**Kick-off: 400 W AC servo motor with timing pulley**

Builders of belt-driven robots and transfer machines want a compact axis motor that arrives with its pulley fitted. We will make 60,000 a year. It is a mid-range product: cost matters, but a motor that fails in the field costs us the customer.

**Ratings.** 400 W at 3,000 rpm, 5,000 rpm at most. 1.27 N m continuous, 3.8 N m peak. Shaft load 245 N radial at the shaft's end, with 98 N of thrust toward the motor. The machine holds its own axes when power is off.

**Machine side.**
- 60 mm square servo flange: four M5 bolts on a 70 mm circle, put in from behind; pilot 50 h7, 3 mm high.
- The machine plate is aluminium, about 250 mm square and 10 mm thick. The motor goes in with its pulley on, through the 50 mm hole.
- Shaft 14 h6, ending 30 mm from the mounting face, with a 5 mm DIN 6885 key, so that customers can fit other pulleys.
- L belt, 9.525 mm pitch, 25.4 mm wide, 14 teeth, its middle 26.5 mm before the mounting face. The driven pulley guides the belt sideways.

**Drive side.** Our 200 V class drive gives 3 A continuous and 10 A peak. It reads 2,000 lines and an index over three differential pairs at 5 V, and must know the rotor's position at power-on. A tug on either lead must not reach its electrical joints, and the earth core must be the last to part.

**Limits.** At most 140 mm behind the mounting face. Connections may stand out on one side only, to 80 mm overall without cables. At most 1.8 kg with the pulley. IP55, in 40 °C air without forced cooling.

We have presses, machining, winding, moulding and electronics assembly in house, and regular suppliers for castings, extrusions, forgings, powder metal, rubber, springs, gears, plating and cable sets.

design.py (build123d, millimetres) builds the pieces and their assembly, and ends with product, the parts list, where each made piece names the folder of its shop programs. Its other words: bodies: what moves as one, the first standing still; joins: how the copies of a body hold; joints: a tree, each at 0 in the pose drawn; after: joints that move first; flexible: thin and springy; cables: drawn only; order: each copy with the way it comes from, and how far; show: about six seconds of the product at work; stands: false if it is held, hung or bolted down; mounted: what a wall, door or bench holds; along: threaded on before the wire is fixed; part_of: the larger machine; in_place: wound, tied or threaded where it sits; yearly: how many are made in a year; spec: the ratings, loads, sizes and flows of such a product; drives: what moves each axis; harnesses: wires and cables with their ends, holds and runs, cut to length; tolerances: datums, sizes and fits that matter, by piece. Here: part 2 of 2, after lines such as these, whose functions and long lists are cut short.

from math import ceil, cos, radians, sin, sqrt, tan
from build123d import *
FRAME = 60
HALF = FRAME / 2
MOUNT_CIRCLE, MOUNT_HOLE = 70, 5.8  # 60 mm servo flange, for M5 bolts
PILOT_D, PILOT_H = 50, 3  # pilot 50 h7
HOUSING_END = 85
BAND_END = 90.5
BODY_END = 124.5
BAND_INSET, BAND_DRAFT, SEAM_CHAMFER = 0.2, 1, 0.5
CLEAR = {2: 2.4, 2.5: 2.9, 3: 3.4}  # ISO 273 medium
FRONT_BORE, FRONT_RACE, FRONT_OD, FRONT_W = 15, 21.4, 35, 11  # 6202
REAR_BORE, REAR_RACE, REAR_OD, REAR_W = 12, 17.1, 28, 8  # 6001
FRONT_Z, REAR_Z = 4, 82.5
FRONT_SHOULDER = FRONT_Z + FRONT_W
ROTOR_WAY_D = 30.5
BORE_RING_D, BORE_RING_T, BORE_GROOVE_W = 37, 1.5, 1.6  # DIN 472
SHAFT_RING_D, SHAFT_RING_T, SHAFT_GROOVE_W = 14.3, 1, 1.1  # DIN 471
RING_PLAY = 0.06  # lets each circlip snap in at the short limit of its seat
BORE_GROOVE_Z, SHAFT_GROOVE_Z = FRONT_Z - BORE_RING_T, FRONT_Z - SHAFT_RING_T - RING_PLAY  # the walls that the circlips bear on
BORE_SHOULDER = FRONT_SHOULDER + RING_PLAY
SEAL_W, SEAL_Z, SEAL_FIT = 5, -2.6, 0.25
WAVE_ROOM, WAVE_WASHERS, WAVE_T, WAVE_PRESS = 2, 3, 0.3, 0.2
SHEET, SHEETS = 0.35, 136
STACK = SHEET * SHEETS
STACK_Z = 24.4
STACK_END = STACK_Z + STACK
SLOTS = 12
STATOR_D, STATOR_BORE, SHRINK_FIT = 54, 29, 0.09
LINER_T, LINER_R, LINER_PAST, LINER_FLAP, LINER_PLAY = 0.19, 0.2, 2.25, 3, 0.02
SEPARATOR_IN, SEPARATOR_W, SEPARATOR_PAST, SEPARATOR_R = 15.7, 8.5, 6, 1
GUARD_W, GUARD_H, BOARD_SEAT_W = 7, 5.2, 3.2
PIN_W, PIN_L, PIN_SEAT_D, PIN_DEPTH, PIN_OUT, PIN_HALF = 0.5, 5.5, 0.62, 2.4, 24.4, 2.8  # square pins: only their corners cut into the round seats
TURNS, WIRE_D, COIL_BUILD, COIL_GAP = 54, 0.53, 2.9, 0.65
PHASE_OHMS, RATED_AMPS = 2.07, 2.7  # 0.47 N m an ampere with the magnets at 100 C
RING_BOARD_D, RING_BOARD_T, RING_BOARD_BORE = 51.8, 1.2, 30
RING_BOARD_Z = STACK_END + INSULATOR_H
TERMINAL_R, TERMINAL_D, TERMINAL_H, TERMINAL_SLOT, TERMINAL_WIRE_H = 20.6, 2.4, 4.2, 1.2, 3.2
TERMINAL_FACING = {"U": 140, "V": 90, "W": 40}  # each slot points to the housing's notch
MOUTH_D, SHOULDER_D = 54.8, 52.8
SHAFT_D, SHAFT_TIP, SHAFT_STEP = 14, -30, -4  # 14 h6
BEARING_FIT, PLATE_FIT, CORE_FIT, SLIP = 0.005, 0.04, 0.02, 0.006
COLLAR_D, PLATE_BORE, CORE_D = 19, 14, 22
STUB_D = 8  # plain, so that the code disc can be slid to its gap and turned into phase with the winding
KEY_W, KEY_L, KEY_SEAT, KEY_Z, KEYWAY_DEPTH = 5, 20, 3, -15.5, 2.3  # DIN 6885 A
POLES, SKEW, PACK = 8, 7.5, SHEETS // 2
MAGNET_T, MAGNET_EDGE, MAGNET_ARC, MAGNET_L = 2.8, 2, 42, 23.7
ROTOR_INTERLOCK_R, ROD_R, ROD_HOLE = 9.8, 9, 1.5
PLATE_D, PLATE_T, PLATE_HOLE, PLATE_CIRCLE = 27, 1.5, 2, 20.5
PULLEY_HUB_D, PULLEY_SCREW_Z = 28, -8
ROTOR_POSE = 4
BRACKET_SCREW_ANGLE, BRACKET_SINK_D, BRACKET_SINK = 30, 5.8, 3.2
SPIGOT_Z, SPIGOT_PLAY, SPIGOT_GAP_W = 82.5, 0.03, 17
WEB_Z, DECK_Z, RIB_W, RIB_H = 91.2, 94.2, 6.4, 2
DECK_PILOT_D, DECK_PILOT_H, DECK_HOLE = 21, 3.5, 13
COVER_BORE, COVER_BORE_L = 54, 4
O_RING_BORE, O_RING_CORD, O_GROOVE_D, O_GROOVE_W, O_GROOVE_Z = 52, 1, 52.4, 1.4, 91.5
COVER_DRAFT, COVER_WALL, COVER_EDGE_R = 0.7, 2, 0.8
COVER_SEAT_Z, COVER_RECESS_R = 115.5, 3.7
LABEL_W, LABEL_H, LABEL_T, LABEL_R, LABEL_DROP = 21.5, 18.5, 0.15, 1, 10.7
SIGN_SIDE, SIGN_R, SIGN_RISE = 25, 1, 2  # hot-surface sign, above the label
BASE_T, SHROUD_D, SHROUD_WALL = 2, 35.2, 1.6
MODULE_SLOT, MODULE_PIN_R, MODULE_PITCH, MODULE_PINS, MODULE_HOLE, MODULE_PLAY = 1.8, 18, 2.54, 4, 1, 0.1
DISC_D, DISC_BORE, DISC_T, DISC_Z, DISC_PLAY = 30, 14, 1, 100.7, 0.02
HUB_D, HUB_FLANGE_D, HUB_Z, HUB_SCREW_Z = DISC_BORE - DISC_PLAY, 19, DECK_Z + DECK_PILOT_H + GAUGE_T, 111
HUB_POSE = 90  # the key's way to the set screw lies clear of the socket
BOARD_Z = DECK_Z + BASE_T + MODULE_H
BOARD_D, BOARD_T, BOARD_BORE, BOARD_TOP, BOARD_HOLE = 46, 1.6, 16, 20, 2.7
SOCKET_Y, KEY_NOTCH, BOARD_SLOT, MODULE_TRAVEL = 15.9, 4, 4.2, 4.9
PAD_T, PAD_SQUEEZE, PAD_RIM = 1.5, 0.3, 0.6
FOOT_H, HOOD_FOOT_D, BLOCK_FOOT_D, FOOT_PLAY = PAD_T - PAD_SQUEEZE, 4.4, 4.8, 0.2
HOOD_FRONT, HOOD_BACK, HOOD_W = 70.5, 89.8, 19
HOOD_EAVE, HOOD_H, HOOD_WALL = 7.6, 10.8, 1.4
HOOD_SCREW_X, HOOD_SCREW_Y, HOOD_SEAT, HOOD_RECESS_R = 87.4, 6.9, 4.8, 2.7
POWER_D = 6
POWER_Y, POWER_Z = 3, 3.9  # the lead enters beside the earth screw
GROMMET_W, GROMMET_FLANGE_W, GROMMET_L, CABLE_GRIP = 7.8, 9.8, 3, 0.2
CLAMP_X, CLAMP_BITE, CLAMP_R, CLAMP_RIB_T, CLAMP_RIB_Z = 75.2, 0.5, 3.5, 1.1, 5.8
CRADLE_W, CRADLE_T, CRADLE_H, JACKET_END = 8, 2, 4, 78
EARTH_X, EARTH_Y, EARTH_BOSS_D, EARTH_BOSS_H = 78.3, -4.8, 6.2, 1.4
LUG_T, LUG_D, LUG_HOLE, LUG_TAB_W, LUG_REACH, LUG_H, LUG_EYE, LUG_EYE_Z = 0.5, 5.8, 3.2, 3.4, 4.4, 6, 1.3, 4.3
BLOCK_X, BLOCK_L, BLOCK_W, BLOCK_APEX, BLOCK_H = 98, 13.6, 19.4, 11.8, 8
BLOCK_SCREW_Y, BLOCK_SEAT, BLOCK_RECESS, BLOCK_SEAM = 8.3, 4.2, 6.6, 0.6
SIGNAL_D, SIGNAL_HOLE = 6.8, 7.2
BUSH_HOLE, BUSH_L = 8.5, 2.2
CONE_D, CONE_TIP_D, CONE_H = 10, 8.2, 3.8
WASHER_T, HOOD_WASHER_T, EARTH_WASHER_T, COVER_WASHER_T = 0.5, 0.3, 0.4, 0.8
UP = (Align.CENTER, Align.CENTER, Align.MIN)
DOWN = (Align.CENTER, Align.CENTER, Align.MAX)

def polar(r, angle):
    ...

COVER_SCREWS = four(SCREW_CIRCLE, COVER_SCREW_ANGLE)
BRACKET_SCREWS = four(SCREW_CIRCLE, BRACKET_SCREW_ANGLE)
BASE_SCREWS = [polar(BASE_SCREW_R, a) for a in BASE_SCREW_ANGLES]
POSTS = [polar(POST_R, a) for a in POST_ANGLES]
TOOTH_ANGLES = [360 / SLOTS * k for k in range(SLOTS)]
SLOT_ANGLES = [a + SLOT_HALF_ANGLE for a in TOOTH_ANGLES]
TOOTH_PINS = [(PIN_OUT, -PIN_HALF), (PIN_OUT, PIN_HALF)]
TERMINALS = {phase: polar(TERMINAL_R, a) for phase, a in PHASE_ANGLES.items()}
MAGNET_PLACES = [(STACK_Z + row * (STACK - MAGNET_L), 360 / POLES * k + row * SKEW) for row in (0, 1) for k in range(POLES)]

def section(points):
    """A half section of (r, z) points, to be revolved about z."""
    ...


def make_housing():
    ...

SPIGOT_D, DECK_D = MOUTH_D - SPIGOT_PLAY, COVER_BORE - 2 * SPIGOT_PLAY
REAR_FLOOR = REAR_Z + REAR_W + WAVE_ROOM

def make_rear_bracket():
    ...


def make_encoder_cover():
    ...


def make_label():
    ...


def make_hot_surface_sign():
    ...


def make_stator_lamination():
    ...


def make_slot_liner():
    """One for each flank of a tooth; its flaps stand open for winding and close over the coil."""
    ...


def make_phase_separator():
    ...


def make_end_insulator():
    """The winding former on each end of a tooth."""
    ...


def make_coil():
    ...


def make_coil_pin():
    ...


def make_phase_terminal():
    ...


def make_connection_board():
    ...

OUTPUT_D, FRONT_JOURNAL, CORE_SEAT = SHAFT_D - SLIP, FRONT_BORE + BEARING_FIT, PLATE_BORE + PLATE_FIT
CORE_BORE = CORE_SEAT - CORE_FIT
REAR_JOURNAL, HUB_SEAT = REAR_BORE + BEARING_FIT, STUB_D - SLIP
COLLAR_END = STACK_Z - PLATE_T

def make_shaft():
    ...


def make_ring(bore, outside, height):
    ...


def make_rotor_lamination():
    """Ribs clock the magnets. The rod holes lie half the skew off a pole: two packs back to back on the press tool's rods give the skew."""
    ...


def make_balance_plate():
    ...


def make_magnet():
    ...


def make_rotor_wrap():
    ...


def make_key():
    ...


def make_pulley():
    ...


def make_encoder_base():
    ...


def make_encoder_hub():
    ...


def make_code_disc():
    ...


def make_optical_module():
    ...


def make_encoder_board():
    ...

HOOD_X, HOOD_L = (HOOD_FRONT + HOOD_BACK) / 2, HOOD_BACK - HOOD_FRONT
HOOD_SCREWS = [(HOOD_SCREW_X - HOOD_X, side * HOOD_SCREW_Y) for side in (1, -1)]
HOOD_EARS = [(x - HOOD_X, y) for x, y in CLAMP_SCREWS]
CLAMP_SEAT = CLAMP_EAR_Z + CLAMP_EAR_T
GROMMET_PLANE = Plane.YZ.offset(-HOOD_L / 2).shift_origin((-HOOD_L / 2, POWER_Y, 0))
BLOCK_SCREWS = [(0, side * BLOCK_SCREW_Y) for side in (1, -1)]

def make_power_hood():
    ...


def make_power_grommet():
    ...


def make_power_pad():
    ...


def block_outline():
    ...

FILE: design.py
def block_bore():
    """The cable's hole, with the cone that closes the pad's collar on the cable"""
    return section([(0, 0), (CONE_D / 2, 0), (CONE_TIP_D / 2, CONE_H), (SIGNAL_HOLE / 2, CONE_H), (SIGNAL_HOLE / 2 - 0.08, BLOCK_H), (0, BLOCK_H)])


def make_encoder_cable_block():
    with BuildPart() as block:
        extrude(block_outline(), BLOCK_H, taper=1)
        fillet(block.faces().sort_by(Axis.Z)[-1].edges(), 1)
        with BuildSketch(Plane.XY.offset(BLOCK_SEAT)):
            with PolarLocations(BLOCK_SCREW_Y + 3, 2, 90):
                SlotCenterToCenter(6, BLOCK_RECESS)
        extrude(amount=BLOCK_H, taper=-1, mode=Mode.SUBTRACT)
        # Seam down each end
        with PolarLocations(BLOCK_APEX, 2, 90):
            Box(BLOCK_SEAM, BLOCK_SEAM, BLOCK_SEAT, rotation=(0, 0, 45), align=UP, mode=Mode.SUBTRACT)
        revolve(block_bore(), Axis.Z, mode=Mode.SUBTRACT)
        # Feet stand on the cover and set the pad's squeeze
        with Locations(*BLOCK_SCREWS):
            Cone(BLOCK_FOOT_D / 2 - 0.05, BLOCK_FOOT_D / 2, FOOT_H, align=DOWN)
            Cylinder(CLEAR[2.5] / 2, FOOT_H, align=DOWN, mode=Mode.SUBTRACT)
            Cone(CLEAR[2.5] / 2, CLEAR[2.5] / 2 + 0.05, BLOCK_SEAT, align=UP, mode=Mode.SUBTRACT)
    return block.part


def make_encoder_pad():
    with BuildPart() as pad:
        extrude(block_outline(), PAD_T)
        with Locations((0, 0, PAD_T)):
            Cone((CONE_D + CABLE_GRIP) / 2, (CONE_TIP_D + 2 * CABLE_GRIP) / 2, CONE_H - 0.3, align=UP)
        Cylinder(BUSH_HOLE / 2, BUSH_L, align=DOWN)
        Hole((SIGNAL_D - CABLE_GRIP) / 2)
        with Locations(*BLOCK_SCREWS):
            Hole((BLOCK_FOOT_D + FOOT_PLAY) / 2)
    return pad.part


def make_earth_lug():
    with BuildPart() as lug:
        with BuildSketch(Plane.XZ) as side:
            Polygon((0, 0), (LUG_REACH, 0), (LUG_REACH, LUG_H), (LUG_REACH - LUG_T, LUG_H), (LUG_REACH - LUG_T, LUG_T), (0, LUG_T), align=None)
            fillet(side.vertices().sort_by_distance((LUG_REACH, 0))[0], 2 * LUG_T)
            fillet(side.vertices().sort_by_distance((LUG_REACH - LUG_T, LUG_T))[0], LUG_T)
        extrude(amount=LUG_TAB_W / 2, both=True)
        Cylinder(LUG_D / 2, LUG_T, align=UP)
        Hole(LUG_HOLE / 2)
        with Locations(Location((LUG_REACH, 0, LUG_EYE_Z), (0, 90, 0))):
            Hole(LUG_EYE / 2)
    return lug.part


# ---------------------------------------------------------------- standard parts

def make_pan_screw(d, length, head_d, head_h):
    with BuildPart() as screw:
        Cylinder(head_d / 2, head_h, align=UP)
        fillet(screw.edges().sort_by(Axis.Z)[-1], 0.55 * head_h)
        Cylinder(d / 2, length, align=DOWN)
        chamfer(screw.edges().sort_by(Axis.Z)[0], 0.12 * d)
        for plane in (Plane.XZ, Plane.YZ):
            with BuildSketch(plane):
                Polygon((-0.15 * d, 0.35 * head_h), (0.15 * d, 0.35 * head_h), (0.5 * d, head_h), (-0.5 * d, head_h), align=None)
            extrude(amount=0.11 * d, both=True, mode=Mode.SUBTRACT)
    return screw.part


def make_socket_screw(d, length, key, head_d=0):
    """A cap screw, or without a head a set screw."""
    with BuildPart() as screw:
        Cylinder(d / 2, length, align=DOWN)
        chamfer(screw.edges().sort_by(Axis.Z)[0], 0.12 * d)
        if head_d:
            Cylinder(head_d / 2, d, align=UP)
        with BuildSketch(screw.faces().sort_by(Axis.Z)[-1]):
            RegularPolygon(key / sqrt(3), 6)
        extrude(amount=-0.45 * d, mode=Mode.SUBTRACT)
    return screw.part


def make_bearing_ring(seat, race, width):
    play = 0.05 * (seat > race)
    land, middle = race / 2 + 5 * play, width / 2
    with BuildPart() as ring:
        revolve(section([(seat / 2, 0), (land, 0), (land, middle - 1 + play), (race / 2 - 0.6 + play, middle - 1 + play),
                         (race / 2 - 0.6 + play, middle + 1 - play), (land, middle + 1 - play), (land, width), (seat / 2, width)]), Axis.Z)
        chamfer(ring.edges().filter_by(GeomType.CIRCLE).filter_by(lambda e: abs(e.radius - seat / 2) < 0.01), 0.3)
    return ring.part


def make_retaining_ring(bore, outside, t, lug_r):
    with BuildPart() as ring:
        with BuildSketch():
            Circle(outside / 2)
            Circle(bore / 2, mode=Mode.SUBTRACT)
            with Locations((2.6, lug_r), (-2.6, lug_r)):
                Circle(1.7)
                Circle(0.85, mode=Mode.SUBTRACT)
            Rectangle(2, outside, align=(Align.CENTER, Align.MIN), mode=Mode.SUBTRACT)
        extrude(amount=t)
    return ring.part


def make_wave_washer():
    swing = (WAVE_ROOM + WAVE_PRESS - WAVE_WASHERS * WAVE_T) / 2
    rims = [Edge.make_spline([Vector(*polar(r, a), swing * (1 + cos(radians(3 * a)))) for a in range(0, 360, 10)], periodic=True) for r in (11.2, 13.7)]
    with BuildPart() as washer:
        add(Solid.extrude(Face.make_surface_from_curves(*rims), (0, 0, WAVE_T)))
    return washer.part


def make_shaft_seal():
    lip, rim = FRONT_BORE / 2 - 0.1, (FRONT_OD + SEAL_FIT) / 2
    with BuildPart() as seal:
        revolve(section([(lip + 0.5, 0), (rim, 0), (rim, SEAL_W), (rim - 1.5, SEAL_W), (rim - 1.5, 1.4), (lip + 1.8, 1.4),
                         (lip + 1.8, 4.2), (lip + 0.7, 4.2), (lip, 3.4), (lip + 0.5, 1.8)]), Axis.Z)
    return seal.part


def make_o_ring():
    with BuildPart() as ring:
        Torus((O_GROOVE_D + COVER_BORE) / 4, O_RING_CORD / 2)
    return ring.part


# ---------------------------------------------------------------- assembly

AXIS = Location(Plane.YZ.shift_origin((0, 0, HALF)))
ROTOR = AXIS * Rot(0, 0, ROTOR_POSE)
HUB = ROTOR * Rot(0, 0, HUB_POSE)
EARTH = Location((EARTH_X, EARTH_Y, FRAME + EARTH_BOSS_H), 180)
HOOD_Z = FRAME + FOOT_H
BLOCK_Z = HOOD_Z - BAND_INSET - (BLOCK_X - BAND_END) * tan(radians(COVER_DRAFT))
HOOD, BLOCK = Location((HOOD_X, 0, HOOD_Z)), Location((BLOCK_X, 0, BLOCK_Z))

if __name__ == "__main__":
    stator_sheet, rotor_sheet, liner, insulator = make_stator_lamination(), make_rotor_lamination(), make_slot_liner(), make_end_insulator()
    coil, magnet, balance_plate, wave_washer = make_coil(), make_magnet(), make_balance_plate(), make_wave_washer()
    separator, coil_pin, terminal, clamp_screw = make_phase_separator(), make_coil_pin(), make_phase_terminal(), make_pan_screw(2, 8, 4, 1.6)
    bracket_screw, cover_screw, cover_washer = make_socket_screw(3, 8, 2.5, 5.5), make_pan_screw(3, 30, 5.6, 2.4), make_ring(3.1, 6.2, COVER_WASHER_T)
    base_screw, board_screw, hood_screw = make_socket_screw(3, 6, 2.5, 5.5), make_pan_screw(2.2, 8, 4.2, 1.8), make_pan_screw(2, 10, 4, 1.6)
    block_screw, block_washer, hood_washer = make_pan_screw(2.5, 10, 5, 2.1), make_ring(2.7, 6, WASHER_T), make_ring(2.2, 5, HOOD_WASHER_T)
    sheet_z = [STACK_Z + SHEET * k for k in range(SHEETS)]
    rotor_packs = [Location((0, 0, z + SHEET), (180, 0, 0)) for z in sheet_z[:PACK]] + [Location((0, 0, z), SKEW) for z in sheet_z[PACK:]]
    assembly = Compound(children=[
        AXIS * make_housing(),  # Housing-1
        *[AXIS * Pos(0, 0, z) * stator_sheet for z in sheet_z],  # Stator lamination
        *[AXIS * Location((0, 0, STACK_Z + STACK / 2), a) * Rot(flip, 0, 0) * liner for flip in (0, 180) for a in TOOTH_ANGLES],  # Slot liner
        *[AXIS * Location((0, 0, z), a) * Rot(flip, 0, 0) * insulator for z, flip in ((STACK_Z, 180), (STACK_END, 0)) for a in TOOTH_ANGLES],  # End insulator
        *[AXIS * Rot(0, 0, a) * Pos(x, y, STACK_END + GUARD_H - PIN_DEPTH) * coil_pin for a in TOOTH_ANGLES for x, y in TOOTH_PINS],  # Coil pin
        *[AXIS * Location((0, 0, STACK_Z), a) * coil for a in TOOTH_ANGLES],  # Stator coil
        *[AXIS * Rot(0, 0, a) * Location((SEPARATOR_IN + SEPARATOR_W / 2, LINER_T / 2, STACK_Z + STACK / 2), (90, 0, 0)) * separator for a in SLOT_ANGLES],  # Phase separator
        AXIS * Pos(0, 0, RING_BOARD_Z) * make_connection_board(),  # Connection board-1
        *[AXIS * Location((x, y, RING_BOARD_Z + RING_BOARD_T), TERMINAL_FACING[phase]) * terminal for phase, (x, y) in TERMINALS.items()],  # Phase terminal
        ROTOR * make_shaft(),  # Shaft-1
        *[ROTOR * place * rotor_sheet for place in rotor_packs],  # Rotor lamination
        *[ROTOR * Location((0, 0, z), a) * balance_plate for z, a in ((COLLAR_END, 0), (STACK_END, SKEW))],  # Balance plate
        *[ROTOR * Location((0, 0, z), a) * magnet for z, a in MAGNET_PLACES],  # Rotor magnet
        ROTOR * Pos(0, 0, STACK_Z) * make_rotor_wrap(),  # Rotor wrap-1
        ROTOR * Pos(0, 0, FRONT_Z) * make_bearing_ring(FRONT_BORE, FRONT_RACE, FRONT_W),  # Front bearing inner-1
        AXIS * Pos(0, 0, FRONT_Z) * make_bearing_ring(FRONT_OD, FRONT_RACE, FRONT_W),  # Front bearing outer-1
        ROTOR * Pos(0, 0, REAR_Z) * make_bearing_ring(REAR_BORE, REAR_RACE, REAR_W),  # Rear bearing inner-1
        AXIS * Pos(0, 0, REAR_Z) * make_bearing_ring(REAR_OD, REAR_RACE, REAR_W),  # Rear bearing outer-1
        ROTOR * Pos(0, 0, SHAFT_GROOVE_Z) * make_retaining_ring(SHAFT_RING_D, 18.5, SHAFT_RING_T, 8.8),  # Shaft circlip-1
        AXIS * Pos(0, 0, BORE_GROOVE_Z) * make_retaining_ring(31, BORE_RING_D, BORE_RING_T, 14.6),  # Bore circlip-1
        AXIS * Pos(0, 0, SEAL_Z) * make_shaft_seal(),  # Shaft seal-1
        *[AXIS * Pos(0, 0, REAR_Z + REAR_W - WAVE_PRESS / 2 + k * WAVE_T) * wave_washer for k in range(WAVE_WASHERS)],  # Wave washer
        AXIS * make_rear_bracket(),  # Rear bracket-1
        *[AXIS * Pos(x, y, BAND_END - BRACKET_SINK) * bracket_screw for x, y in BRACKET_SCREWS],  # Bracket screw, thread lock
        AXIS * Pos(0, 0, DECK_Z) * make_encoder_base(),  # Encoder base-1
        *[AXIS * Pos(x, y, DECK_Z + BASE_T) * base_screw for x, y in BASE_SCREWS],  # Base screw, thread lock
        HUB * make_encoder_hub(),  # Encoder hub-1
        ROTOR * Pos(0, 0, DISC_Z) * make_code_disc(),  # Code disc-1
        HUB * Location((0, HUB_SEAT / 2 + 3, HUB_SCREW_Z), (-90, 0, 0)) * make_socket_screw(3, 3, 1.5),  # Hub set screw, thread lock-1
        AXIS * make_optical_module(),  # Optical module-1
        AXIS * Pos(0, 0, BOARD_Z) * make_encoder_board(),  # Encoder board-1
        *[AXIS * Pos(x, y, BOARD_Z + BOARD_T) * board_screw for x, y in POSTS],  # Board screw
        AXIS * Pos(0, 0, O_GROOVE_Z + O_GROOVE_W / 2) * make_o_ring(),  # Cover O-ring-1
        AXIS * make_encoder_cover(),  # Encoder cover-1
        *[AXIS * Pos(x, y, COVER_SEAT_Z) * cover_washer for x, y in COVER_SCREWS],  # Cover spring washer
        *[AXIS * Pos(x, y, COVER_SEAT_Z + COVER_WASHER_T) * cover_screw for x, y in COVER_SCREWS],  # Cover screw
        AXIS * Pos(0, -LABEL_DROP, BODY_END) * make_label(),  # Label-1
        AXIS * Pos(0, SIGN_RISE, BODY_END) * make_hot_surface_sign(),  # Hot-surface sign-1
        EARTH * make_earth_lug(),  # Earth lug-1
        EARTH * Pos(0, 0, LUG_T) * make_ring(3.2, 6, EARTH_WASHER_T),  # Earth lock washer-1
        EARTH * Pos(0, 0, LUG_T + EARTH_WASHER_T) * make_pan_screw(3, 5, 5.6, 2.4),  # Earth screw-1
        HOOD * Pos(0, 0, -PAD_T) * make_power_pad(),  # Power pad-1
        HOOD * Location(GROMMET_PLANE) * make_power_grommet(),  # Power grommet-1
        HOOD * make_power_hood(),  # Power hood-1
        *[HOOD * Pos(x, y, z) * hood_washer for places, z in ((HOOD_SCREWS, HOOD_SEAT), (HOOD_EARS, CLAMP_SEAT)) for x, y in places],  # Hood washer
        *[HOOD * Pos(x, y, CLAMP_SEAT + HOOD_WASHER_T) * clamp_screw for x, y in HOOD_EARS],  # Clamp screw, thread lock
        *[HOOD * Pos(x, y, HOOD_SEAT + HOOD_WASHER_T) * hood_screw for x, y in HOOD_SCREWS],  # Hood screw, thread lock
        BLOCK * Pos(0, 0, -PAD_T) * make_encoder_pad(),  # Encoder pad-1
        BLOCK * make_encoder_cable_block(),  # Encoder cable block-1
        *[BLOCK * Pos(x, y, BLOCK_SEAT) * block_washer for x, y in BLOCK_SCREWS],  # Block washer
        *[BLOCK * Pos(x, y, BLOCK_SEAT + WASHER_T) * block_washer for x, y in BLOCK_SCREWS],  # Block spring washer
        *[BLOCK * Pos(x, y, BLOCK_SEAT + 2 * WASHER_T) * block_screw for x, y in BLOCK_SCREWS],  # Block screw
        ROTOR * Pos(0, SHAFT_D / 2 - KEY_SEAT, KEY_Z) * make_key(),  # Key-1
        ROTOR * make_pulley(),  # Pulley-1
        ROTOR * Location((0, SHAFT_D / 2 - KEY_SEAT + KEY_W + 5, PULLEY_SCREW_Z), (-90, 0, 0)) * make_socket_screw(4, 5, 2),  # Pulley set screw, thread lock-1
        ROTOR * Location((OUTPUT_D / 2 + 5, 0, PULLEY_SCREW_Z), (0, 90, 0)) * make_socket_screw(4, 5, 2),  # Pulley set screw, thread lock-2
    ])


def copies(name, count):
    return [f"{name}-{k + 1}" for k in range(count)]


def made(name, material, finish, **more):
    return {name: {"folder": name.lower().replace(" ", "_"), "material": material, "finish": finish, **more}}


def put(names, way, travel):
    return {"put": [names] if isinstance(names, str) else names, "from": way, "travel": travel}


FRONT, REAR, ABOVE, BELOW = [-1, 0, 0], [1, 0, 0], [0, 0, 1], [0, 0, -1]
KEY_SIDE, SCREW_SIDE, HUB_SIDE = [[0, *polar(1, ROTOR_POSE + a)] for a in (90, 0, 90 + HUB_POSE)]
STATOR_SHEETS, ROTOR_SHEETS = copies("Stator lamination", SHEETS), copies("Rotor lamination", SHEETS)
FRONT_PACK, REAR_PACK = ROTOR_SHEETS[:PACK], ROTOR_SHEETS[PACK:]
PACKS = {"stator pack": STATOR_SHEETS, "front pack": FRONT_PACK, "rear pack": REAR_PACK}
COILS, LINERS, MAGNETS = copies("Stator coil", SLOTS), copies("Slot liner", 2 * SLOTS), copies("Rotor magnet", 2 * POLES)
INSULATORS, COIL_PINS, SEPARATORS = copies("End insulator", 2 * SLOTS), copies("Coil pin", 2 * SLOTS), copies("Phase separator", SLOTS)
FRONT_INSULATORS, REAR_INSULATORS, PHASE_TERMINALS = INSULATORS[:SLOTS], INSULATORS[SLOTS:], copies("Phase terminal", len(TERMINALS))
HUB_SCREW, PULLEY_SCREWS = "Hub set screw, thread lock-1", copies("Pulley set screw, thread lock", 2)
PAINT, BLOCK_PLASTIC = "#3d403e paint", "#3f4040 plastic"
POWER_CORES = {"U": "red", "V": "white", "W": "black", "PE": "green-yellow"}
ENCODER_CORES = {"+5V": "red", "GND": "black", "A+": "blue", "A-": "violet", "B+": "green", "B-": "brown", "Z+": "yellow", "Z-": "orange", "SCREEN": "grey"}

CABLE_Z, SEAL_X = HOOD_Z + POWER_Z, HOOD_FRONT + HOOD_WALL / 2
POWER_LOOP = [[61, 4.6, 66.4], [53.5, 8.5, 70.3], [49, 13.5, 76.7], [48.5, 18.5, 84], [51.5, 23, 91.5], [57.5, 27, 97], [66.5, 29.5, 100],
              [76, 29.5, 101], [85, 27.5, 101], [94, 24, 100.5]]
POWER_CUT, POWER_END, POWER_END_WAY = [105.5, 16, 100.5], [110, 11.5, 100.5], [-0.7, 0.7, 0]
SIGNAL_RISE = [[BLOCK_X, 0, 78], [97.5, 0, 86], [96, 0, 95], [93, 0, 105], [89.5, 0, 114]]
SIGNAL_END, SIGNAL_END_WAY = [85.5, 0, 124], [0.4, 0, -0.9]
SIGNAL_WAY = [[100, 0, 55], [106, 0, 53], [114, 0, 53], [118.5, 0, 50]]
LUG_EYE_AT = [EARTH_X - LUG_REACH + LUG_T, EARTH_Y, FRAME + EARTH_BOSS_H + LUG_EYE_Z]
# The earth core lies in a loop with 11 to spare, the phase cores have 3 at most: it is the last to come taut
CORE_LENGTHS = {"U": 21, "V": 16, "W": 23, "PE": 19.5}
CORE_WAYS = {"U": [[81.5, 2.8, 64], [83.6, 2.2, 60], [83.4, 3.5, 55]], "V": [[82, 2, 64], [84, 0.5, 60], [83.3, 0, 55]],
             "W": [[81, 2, 64], [83, -1, 60], [83, -3.5, 55]], "PE": [[82.4, 1.9, 65.8], [83.6, -1, 66.3], [82.4, -4, 66.5], [79.3, -5.2, 66.2]]}


def terminal_end(phase, copy):
    """A phase core's end, which lies in the slot of its terminal."""
    out = polar(1, TERMINAL_FACING[phase])
    y, z, _ = Vector(TERMINALS[phase]) + Vector(out) * TERMINAL_D / 2
    return {"on": copy, "by": "solder", "at": [RING_BOARD_Z + RING_BOARD_T + TERMINAL_WIRE_H, y, HALF + z], "out": [0, *out]}


product = {
    "name": "AC servo motor, 400 W, with timing pulley",
    "yearly": 60000,
    "pieces": {
        **made("Housing", "aluminium A380", PAINT),
        **made("Rear bracket", "aluminium A380", PAINT),
        **made("Encoder cover", "aluminium A380", PAINT),
        **made("Stator lamination", "electrical steel M270-35A", "steel"),
        **made("Rotor lamination", "electrical steel M270-35A", "steel"),
        **made("Slot liner", "PET", "white plastic"),
        **made("Phase separator", "PET", "white plastic"),
        **made("End insulator", "PBT-GF30 V0", "#e6e0cc plastic"),
        **made("Connection board", "FR4", "green plastic"),
        **made("Shaft", "steel C45", "steel"),
        **made("Balance plate", "brass C260", "brass"),
        **made("Pulley", "sintered steel", "#4d4640 blackened steel"),
        **made("Encoder base", "PBT-GF30 V0", "black plastic"),
        **made("Encoder hub", "free-cutting steel 11SMnPb30", "blackened steel"),
        **made("Encoder board", "FR4", "green plastic"),
        **made("Power hood", "PBT-GF30 V0", BLOCK_PLASTIC),
        **made("Power pad", "rubber NBR", "black rubber"),
        **made("Power grommet", "rubber NBR", "black rubber"),
        **made("Encoder cable block", "PBT-GF30 V0", BLOCK_PLASTIC),
        **made("Encoder pad", "rubber NBR", "black rubber"),
        **made("Earth lug", "brass C260", "tin"),
        **made("Label", "PET", "#a4aca6 plastic"),
        "Stator coil": {"bought": f"enamelled copper magnet wire {WIRE_D} mm, class F, {TURNS} turns", "material": "copper", "finish": "copper", "grams": 13},
        "Coil pin": {"bought": f"tinned bobbin terminal pin, {PIN_W} square x {PIN_L}", "material": "brass C260", "finish": "tin", "grams": 0.012},
        "Phase terminal": {"bought": f"slotted PCB solder terminal {TERMINAL_D} x {TERMINAL_H}, tinned", "material": "brass C360", "finish": "tin", "grams": 0.15},
        "Rotor magnet": {"bought": f"NdFeB arc magnet N45UH 9.3 x {MAGNET_T} x {MAGNET_L}", "material": "steel", "finish": "nickel", "grams": 4.1},
        "Rotor wrap": {"bought": "epoxy glass banding tape 0.2 mm", "material": "FR4", "finish": "#cdbf8a plastic", "grams": 2},
        "Front bearing inner": {"bought": "BEARING 6202"},
        "Front bearing outer": {"bought": "BEARING 6202"},
        "Rear bearing inner": {"bought": "BEARING 6001"},
        "Rear bearing outer": {"bought": "BEARING 6001"},
        "Shaft circlip": {"bought": "circlip DIN 471 15 x 1", "material": "spring steel", "finish": "blackened steel", "grams": 0.7, "flexible": True},
        "Bore circlip": {"bought": "circlip DIN 472 35 x 1.5", "material": "spring steel", "finish": "blackened steel", "grams": 3.5, "flexible": True},
        "Wave washer": {"bought": "wave spring washer for a 28 mm bearing, 0.3 thick, free height 2.7, 48 N at 1.4", "material": "spring steel", "finish": "blackened steel", "grams": 0.5, "flexible": True},
        "Shaft seal": {"bought": "radial shaft seal 15 x 35 x 5 NBR", "material": "rubber NBR", "finish": "black rubber", "grams": 6},
        "Cover O-ring": {"bought": f"ORING {O_RING_BORE}x{O_RING_CORD}"},
        "Hot-surface sign": {"bought": f"hot-surface warning label ISO 7010 W017, polyester, {SIGN_SIDE} mm side", "material": "PET", "finish": "#f0c000 plastic", "grams": 0.06},
        "Key": {"bought": "parallel key DIN 6885 A 5 x 5 x 20", "material": "steel C45", "finish": "steel", "grams": 3.7},
        "Code disc": {"bought": "glass encoder code disc 30 mm, 2000 lines with index and 8-pole commutation tracks, bore 14 H6 ground true to the tracks within 0.005", "material": "glass", "finish": "clear", "grams": 1.4},
        "Optical module": {"bought": "optical encoder module, emitter and detector, channels A B Z and U V W, 5 V 30 mA, to 100 C", "material": "PC", "finish": "black plastic", "grams": 2},
        "Bracket screw, thread lock": {"bought": "ISO4762 M3x8"},
        "Cover screw": {"bought": "ISO7045 M3x30"},
        "Cover spring washer": {"bought": "spring lock washer DIN 127 B M3", "material": "spring steel", "finish": "zinc steel", "grams": 0.1},
        "Base screw, thread lock": {"bought": "ISO4762 M3x6"},
        "Board screw": {"bought": "TAPPING 2.2x8"},
        "Earth screw": {"bought": "ISO7045 M3x5"},
        "Earth lock washer": {"bought": "serrated lock washer DIN 6798 A M3", "material": "spring steel", "finish": "zinc steel", "grams": 0.06},
        "Hood screw, thread lock": {"bought": "ISO7045 M2x10"},
        "Clamp screw, thread lock": {"bought": "ISO7045 M2x8", "finish": "blackened steel"},
        "Hood washer": {"bought": "ISO7089 M2"},
        "Block screw": {"bought": "ISO7045 M2.5x10"},
        "Block washer": {"bought": "ISO7089 M2.5"},
        "Block spring washer": {"bought": "DIN137 M2.5"},
        "Hub set screw, thread lock": {"bought": "ISO4026 M3x3"},
        "Pulley set screw, thread lock": {"bought": "ISO4026 M4x5"},
    },
    "bodies": {
        "frame": ["Housing-1"],
        "rotor": ["Shaft-1", *ROTOR_SHEETS, *copies("Balance plate", 2), *MAGNETS, "Rotor wrap-1", "Front bearing inner-1", "Rear bearing inner-1",
                  "Shaft circlip-1", "Encoder hub-1", "Code disc-1", HUB_SCREW, "Key-1", "Pulley-1", *PULLEY_SCREWS],
    },
    "joins": [
        *[[a, b, "glue"] for a, b in zip(STATOR_SHEETS, STATOR_SHEETS[1:])],  # interlocked in the die, and bonded by the varnish
        *[[sheet, "Housing-1", "press"] for sheet in STATOR_SHEETS[ceil(BORE_GROOVE_W / SHEET):]],  # shrunk in with retaining compound, beyond the relief
        *[[insulator, STATOR_SHEETS[0], "glue"] for insulator in FRONT_INSULATORS],
        *[[insulator, STATOR_SHEETS[-1], "glue"] for insulator in REAR_INSULATORS],
        *[[piece, REAR_INSULATORS[k % SLOTS], "glue"] for k, piece in enumerate(LINERS + COILS)],
        *[[separator, liner, "glue"] for separator, liner in zip(SEPARATORS, LINERS)],
        *[[pin, REAR_INSULATORS[k // 2], "press"] for k, pin in enumerate(COIL_PINS)],
        *[[pin, COILS[k // 2], "solder"] for k, pin in enumerate(COIL_PINS)],
        *[[pin, "Connection board-1", "solder"] for pin in COIL_PINS + PHASE_TERMINALS],
        *[[a, b, "press"] for pack in (FRONT_PACK, REAR_PACK) for a, b in zip(pack, pack[1:])],  # interlocks
        *[[sheet, "Shaft-1", "press"] for sheet in ROTOR_SHEETS + copies("Balance plate", 2)],
        *[[magnet, ROTOR_SHEETS[SHEETS // 4 + k // POLES * SHEETS // 2], "magnet"] for k, magnet in enumerate(MAGNETS)],
        *[[magnet, f"Balance plate-{k // POLES + 1}", "glue"] for k, magnet in enumerate(MAGNETS)],
        *[["Rotor wrap-1", magnet, "glue"] for magnet in MAGNETS],
        ["Front bearing inner-1", "Shaft-1", "press"], ["Rear bearing inner-1", "Shaft-1", "press"],
        ["Shaft circlip-1", "Shaft-1", "snap"], ["Bore circlip-1", "Housing-1", "snap"], ["Shaft seal-1", "Housing-1", "press"],
        ["Rear bracket-1", "Housing-1", "glue"],  # flange sealant, which parts for service; the screws hold the joint
        ["Power pad-1", "Housing-1", "glue"],  # the same sealant, where the pad crosses the seam
        ["Code disc-1", "Encoder hub-1", "glue"],  # on the flange; the hub's pilot centres it
        ["Optical module-1", "Encoder base-1", "glue"], ["Optical module-1", "Encoder board-1", "solder"],
        ["Label-1", "Encoder cover-1", "glue"],
        ["Hot-surface sign-1", "Encoder cover-1", "glue"],
    ],
    "joints": [{"name": "shaft", "type": "hinge", "on": "frame", "moves": "rotor", "at": [0, 0, HALF], "axis": [1, 0, 0]}],
    "drives": [{"joint": "shaft", "by": ["Stator coil-1", "Rotor magnet-1"], "rated": 1.27, "peak": 3.8, "speed": 30000, "brake": False}],
    "order": [
        put("Housing-1", ABOVE, 10),
        # The three packs leave their dies interlocked; they are listed sheet by sheet
        *[{"group": name, "steps": [put(sheet, REAR, 5) for sheet in pack]} for name, pack in PACKS.items()],
        {"group": "ring board", "steps": [{"put": ["Connection board-1"]}, put(PHASE_TERMINALS, REAR, 10)]},
        {"group": "stator", "steps": [
            {"put": ["@stator pack"]},
            put(LINERS[:SLOTS], REAR, 55), put(LINERS[SLOTS:], REAR, 55), put(FRONT_INSULATORS, FRONT, 10), put(REAR_INSULATORS, REAR, 10), put(COIL_PINS, REAR, 10),
            # The core is unrolled straight on its hinges: the teeth stand 13.8 apart, which leaves the nozzle 3.6 between full coils.
            # Wound, it is rolled shut on a mandrel, and a ring holds it until the varnish has cured; it is drawn shut throughout
            {"put": COILS, "in_place": "wound"},
            put(SEPARATORS, REAR, 65), put("@ring board", REAR, 10)]},
        put("@stator", REAR, 75),  # into the housing at 160 C, clocked on a mandrel; the shrink fit presses the yoke's joints shut
        # The lead comes with its grommet, and with the earth core hooked through the lug's eye and soldered; they are listed one by one
        put("Power pad-1", ABOVE, 15), put("Earth lug-1", ABOVE, 10),
        put("Earth lock washer-1", ABOVE, 10), put("Earth screw-1", ABOVE, 15),  # the boss is masked from paint
        put("Power grommet-1", ABOVE, 15),  # the phase cores are laid in the terminals' open slots, soldered and washed while the bore is still empty
        {"group": "rotor", "steps": [
            {"put": ["Shaft-1"]}, put("Balance plate-1", REAR, 95), put("@front pack", REAR, 95), put("@rear pack", REAR, 70),
            *[put(magnet, [0, *polar(1, ROTOR_POSE + angle)], 10) for magnet, (_, angle) in zip(MAGNETS, MAGNET_PLACES)],
            put("Balance plate-2", REAR, 45),
            {"put": ["Rotor wrap-1"], "in_place": "wound"},
            put(["Front bearing inner-1", "Front bearing outer-1"], FRONT, 50), put("Shaft circlip-1", FRONT, 40),
            put(["Rear bearing inner-1", "Rear bearing outer-1"], REAR, 35)]},
        put("@rotor", FRONT, 125), put("Bore circlip-1", FRONT, 40), put("Shaft seal-1", FRONT, 40),
        *[put(washer, REAR, 30) for washer in copies("Wave washer", WAVE_WASHERS)],
        put("Rear bracket-1", REAR, 40), put(copies("Bracket screw, thread lock", 4), REAR, 40),
        put("Power hood-1", ABOVE, 20), put(copies("Hood washer", 4), ABOVE, 10),
        put(copies("Hood screw, thread lock", 2), ABOVE, 20), put(copies("Clamp screw, thread lock", 2), ABOVE, 20),
        put("Encoder base-1", REAR, 25), put(copies("Base screw, thread lock", 3), REAR, 30),
        {"group": "code wheel", "steps": [{"put": ["Encoder hub-1"]}, put("Code disc-1", REAR, 20)]},  # on a spindle, its tracks trued to 0.01 before the adhesive is cured
        {"group": "read head", "steps": [{"put": ["Optical module-1"]}, put("Encoder board-1", REAR, 5)]},  # soldered, washed and tested away from the disc
        put("@code wheel", REAR, 20),  # down onto the feeler gauge; the shaft's shoulder stands well clear
        {"put": ["@read head"], "path": [[0, 0, -MODULE_TRAVEL], [25, 0, 0]]}, put(copies("Board screw", 3), REAR, 20),
        # With the board live and direct current through U and V, the hub is turned into phase on the gauge and locked; then the gauge is drawn out
        put(HUB_SCREW, HUB_SIDE, 40),
        put("Cover O-ring-1", REAR, 30), put("Encoder cover-1", REAR, 35),
        put(copies("Cover spring washer", 4), REAR, 15), put(copies("Cover screw", 4), REAR, 45),
        put("Encoder pad-1", ABOVE, 15), put("Encoder cable block-1", ABOVE, 15),  # both slide down the cable
        put(copies("Block washer", 2), ABOVE, 10), put(copies("Block spring washer", 2), ABOVE, 10), put(copies("Block screw", 2), ABOVE, 20),
        put("Label-1", REAR, 5), put("Hot-surface sign-1", REAR, 5),
        put("Key-1", KEY_SIDE, 30), put("Pulley-1", FRONT, 30),
        put(PULLEY_SCREWS[0], KEY_SIDE, 25), put(PULLEY_SCREWS[1], SCREW_SIDE, 25),
    ],

    # Rails: U, V, W from the drive's inverter, 200 V class, 2.7 A rated and 8.8 A peak, by the power lead to the connection board; its earth core ends on the housing.
    # 5 V, 150 mA from the drive's encoder port, by the encoder lead to the encoder board; A, B and Z return as RS-422 pairs.
    # The motor has no brake or fan, and fuses, overload trip and stop circuit are the drive's. Both jackets are rated to 105 C.
    "harnesses": [
        {"name": "Power lead", "after": "Power grommet-1",
         "ends": {"drive": {"by": "open", "at": POWER_END, "out": POWER_END_WAY},
                  "cut": {"by": "strip", "at": POWER_CUT, "along": POWER_END_WAY},
                  "jacket": {"by": "strip", "at": [JACKET_END, POWER_Y, CABLE_Z], "along": REAR},
                  **{phase: terminal_end(phase, copy) for phase, copy in zip(TERMINALS, PHASE_TERMINALS)},
                  "PE": {"on": "Earth lug-1", "by": "solder", "at": LUG_EYE_AT, "out": REAR}},
         "holds": {"seal": {"by": "Power grommet-1", "at": [SEAL_X, POWER_Y, CABLE_Z], "along": REAR},
                   "clamp": {"by": "Power hood-1", "at": [CLAMP_X, POWER_Y, CABLE_Z], "along": REAR, "after": "Power hood-1"}},
         "runs": [["drive", 6.5, "cut"], {"via": ["cut", 108, *POWER_LOOP[::-1], "seal", CLAMP_X - SEAL_X, "clamp", JACKET_END - CLAMP_X, "jacket"], "dressed": True},
                  *[{"via": ["jacket", CORE_LENGTHS[net], *CORE_WAYS[net], net], "dressed": net == "PE"} for net in POWER_CORES]],
         "cables": [{"kind": "4x0.75 cable 600 V", "d": POWER_D, "from": "cut", "to": "jacket", "amps": RATED_AMPS}],
         "wires": [[net, *ends, f"0.75 mm2 {colour} PTFE 600 V", RATED_AMPS * (net != "PE")]
                   for net, colour in POWER_CORES.items() for ends in ((f"drive.{net}", f"cut.{net}"), (f"jacket.{net}", f"{net}.1"))]},
        # The encoder lead comes tested, with the board's plug on; its bare end is drawn out through cover, pad and block before it gets the drive's plug
        {"name": "Encoder lead", "after": "Cover O-ring-1",
         "ends": {"drive": {"by": "open", "at": SIGNAL_END, "out": SIGNAL_END_WAY, "fitted_in_place": True},
                  "jacket": {"by": "strip", "at": [BLOCK_X, 0, BLOCK_Z - 1], "along": BELOW},
                  "plug": {"board": "Encoder board-1", "ref": "J1"}},
         "holds": {"grip": {"by": "Encoder pad-1", "at": [BLOCK_X, 0, BLOCK_Z + CONE_H - 1], "along": BELOW, "after": "Encoder pad-1"}},
         "runs": [["drive", 62.5, *SIGNAL_RISE[::-1], "grip", CONE_H, "jacket"], ["jacket", 33, *SIGNAL_WAY, "plug"]],
         "cables": [{"kind": "8x0.08 screened cable, four twisted pairs", "d": SIGNAL_D, "from": "drive", "to": "jacket", "amps": 0.15}],
         "wires": [[net, f"jacket.{k + 1}", f"plug.{k + 1}", f"AWG28 {colour}", 0.15 if k < 2 else 0.03] for k, (net, colour) in enumerate(ENCODER_CORES.items())]},
    ],
    "show": [{"move": {"shaft": 360}, "seconds": 1.5}, {"move": {"shaft": 270}, "seconds": 0.7}, {"move": {"shaft": 180}, "seconds": 0.7},
             {"move": {"shaft": 1440}, "seconds": 3, "steady": True}],
    "tolerances": {
        "Shaft": {"general": "ISO 2768-mK", "datums": [[COLLAR_D / 2 - 1, 0, FRONT_SHOULDER], [FRONT_JOURNAL / 2, 0, FRONT_Z + 4]],
                  "features": [{"at": [FRONT_JOURNAL / 2, 0, FRONT_Z + 4], "size": "js5", "ra": 0.4},  # with the size as drawn, k5
                               {"at": [REAR_JOURNAL / 2, 0, REAR_Z + 4], "size": "js5", "ra": 0.4},
                               {"at": [OUTPUT_D / 2, 0, KEY_Z], "size": [-0.005, SLIP], "position": 0.02, "ra": 0.8},  # 14 h6
                               {"at": [CORE_SEAT / 2, 0, STACK_Z + STACK / 2], "size": "js5", "position": 0.02},
                               {"at": [HUB_SEAT / 2, 0, HUB_SCREW_Z], "size": "js5", "position": 0.01},
                               {"at": [0, SHAFT_D / 2 - KEY_SEAT / 2, KEY_Z + KEY_L / 2], "size": [-0.03, 0]},  # key seat 5 N9
                               {"at": [(SHAFT_RING_D + FRONT_BORE) / 4, 0, SHAFT_GROOVE_Z], "place": RING_PLAY},
                               {"at": [(REAR_BORE + PLATE_BORE) / 4, 0, REAR_Z], "place": 0.05}]},
        "Housing": {"general": "ISO 2768-mK", "datums": [[HALF - 1.5, 0, 0], [FRONT_OD / 2, 0, FRONT_Z + 4]],
                    "features": [{"at": [FRONT_OD / 2, 0, FRONT_Z + 4], "size": "H7", "ra": 0.8},
                                 {"at": [PILOT_D / 2, 0, -PILOT_H / 2], "size": "h7", "position": 0.04},
                                 {"at": [STATOR_D / 2, 0, STACK_Z + STACK / 2], "size": "H6", "position": 0.03},
                                 {"at": [MOUTH_D / 2, 0, SPIGOT_Z], "size": "H7", "position": 0.03},
                                 {"at": [(FRONT_OD + BORE_RING_D) / 4, 0, BORE_GROOVE_Z], "place": RING_PLAY / 2},
                                 {"at": [(FRONT_OD + ROTOR_WAY_D) / 4, 0, BORE_SHOULDER], "place": RING_PLAY / 2},
                                 {"at": [MOUTH_D / 2 + 1, 0, HOUSING_END], "place": 0.05}]},
        "Rear bracket": {"general": "ISO 2768-mK", "datums": [[HALF - 1.5, 0, HOUSING_END], [SPIGOT_D / 2, 0, HOUSING_END - 1]],
                         "features": [{"at": [SPIGOT_D / 2, 0, HOUSING_END - 1], "size": "js7"},
                                      {"at": [REAR_OD / 2, 0, REAR_Z + 4], "size": "H7", "position": 0.03, "ra": 0.8},
                                      {"at": [REAR_OD / 2 - 2, 0, REAR_FLOOR], "place": 0.05},
                                      {"at": [DECK_D / 2, 0, BAND_END + 0.5], "size": "h8", "position": 0.05},
                                      {"at": [O_GROOVE_D / 2, 0, O_GROOVE_Z + O_GROOVE_W / 2], "size": "js8", "ra": 1.6},
                                      {"at": [DECK_PILOT_D / 2, 0, DECK_Z + 1], "size": "h7", "position": 0.03},
                                      {"at": [SHROUD_D / 2, 0, DECK_Z], "place": 0.03},
                                      {"at": [HUB_FLANGE_D / 2 - 1, 0, DECK_Z + DECK_PILOT_H], "place": 0.03}]},
        "Encoder cover": {"general": "ISO 2768-mK", "datums": [[HALF - 1.5, 0, BAND_END], [COVER_BORE / 2, 0, BAND_END + COVER_BORE_L / 2]],
                          "features": [{"at": [COVER_BORE / 2, 0, BAND_END + COVER_BORE_L / 2], "size": "H8", "ra": 1.6}]},
        "Encoder hub": {"general": "ISO 2768-mK", "datums": [[HUB_FLANGE_D / 2 - 1, 0, HUB_Z], [STUB_D / 2, 0, BOARD_Z]],
                        "features": [{"at": [STUB_D / 2, 0, BOARD_Z], "size": "H6"},
                                     {"at": [HUB_D / 2, 0, DISC_Z + DISC_T / 2], "size": "js6", "position": 0.02},
                                     {"at": [HUB_FLANGE_D / 2 - 1, 0, DISC_Z], "place": 0.03}]},
        "Encoder base": {"datums": [[SHROUD_D / 2 - 4, 0, 0], [DECK_PILOT_D / 2 + 0.05, 0, BASE_T / 2]],
                         "features": [{"at": [0, -MODULE_PIN_R, BASE_T], "place": 0.07}]},
        "Rotor lamination": {"datums": [[0, ROD_R, 0], [CORE_BORE / 2, 0, SHEET / 2]],
                             "features": [{"at": [CORE_BORE / 2, 0, SHEET / 2], "size": "JS7"}]},  # from a ground carbide punch
        "Balance plate": {"datums": [[PLATE_D / 2 - 1, 0, 0], [PLATE_BORE / 2, 0, PLATE_T / 2]],
                          "features": [{"at": [PLATE_BORE / 2, 0, PLATE_T / 2], "size": "H7"}]},
        "Pulley": {"datums": [[-PULLEY_HUB_D / 2 + 2, 0, SHAFT_STEP], [-SHAFT_D / 2, 0, KEY_Z]],
                   "features": [{"at": [-SHAFT_D / 2, 0, KEY_Z], "size": "H7"}]},
    },
    "stands": False,
    "mounted": ["Housing-1"],
    "part_of": "belt-driven robot or machine axis",
    "spec": {"grams": 1540, "volts": 200, "watts": 400, "rpm": 3000,
             "ip": 55, "ambient": 90,  # the air inside, round the boards, at rated torque in a room of 40 C
             "mates": [["Housing-1", f"PCD {MOUNT_CIRCLE}"]],
             "loads": [{"on": "Pulley-1", "newtons": 245, "way": BELOW, "at": [SHAFT_TIP, 0, HALF]},
                       {"on": "Shaft-1", "newtons": 98, "way": REAR, "at": [SHAFT_TIP, 0, HALF]},
                       {"joint": "shaft", "newton_metres": 3.8}]},
}
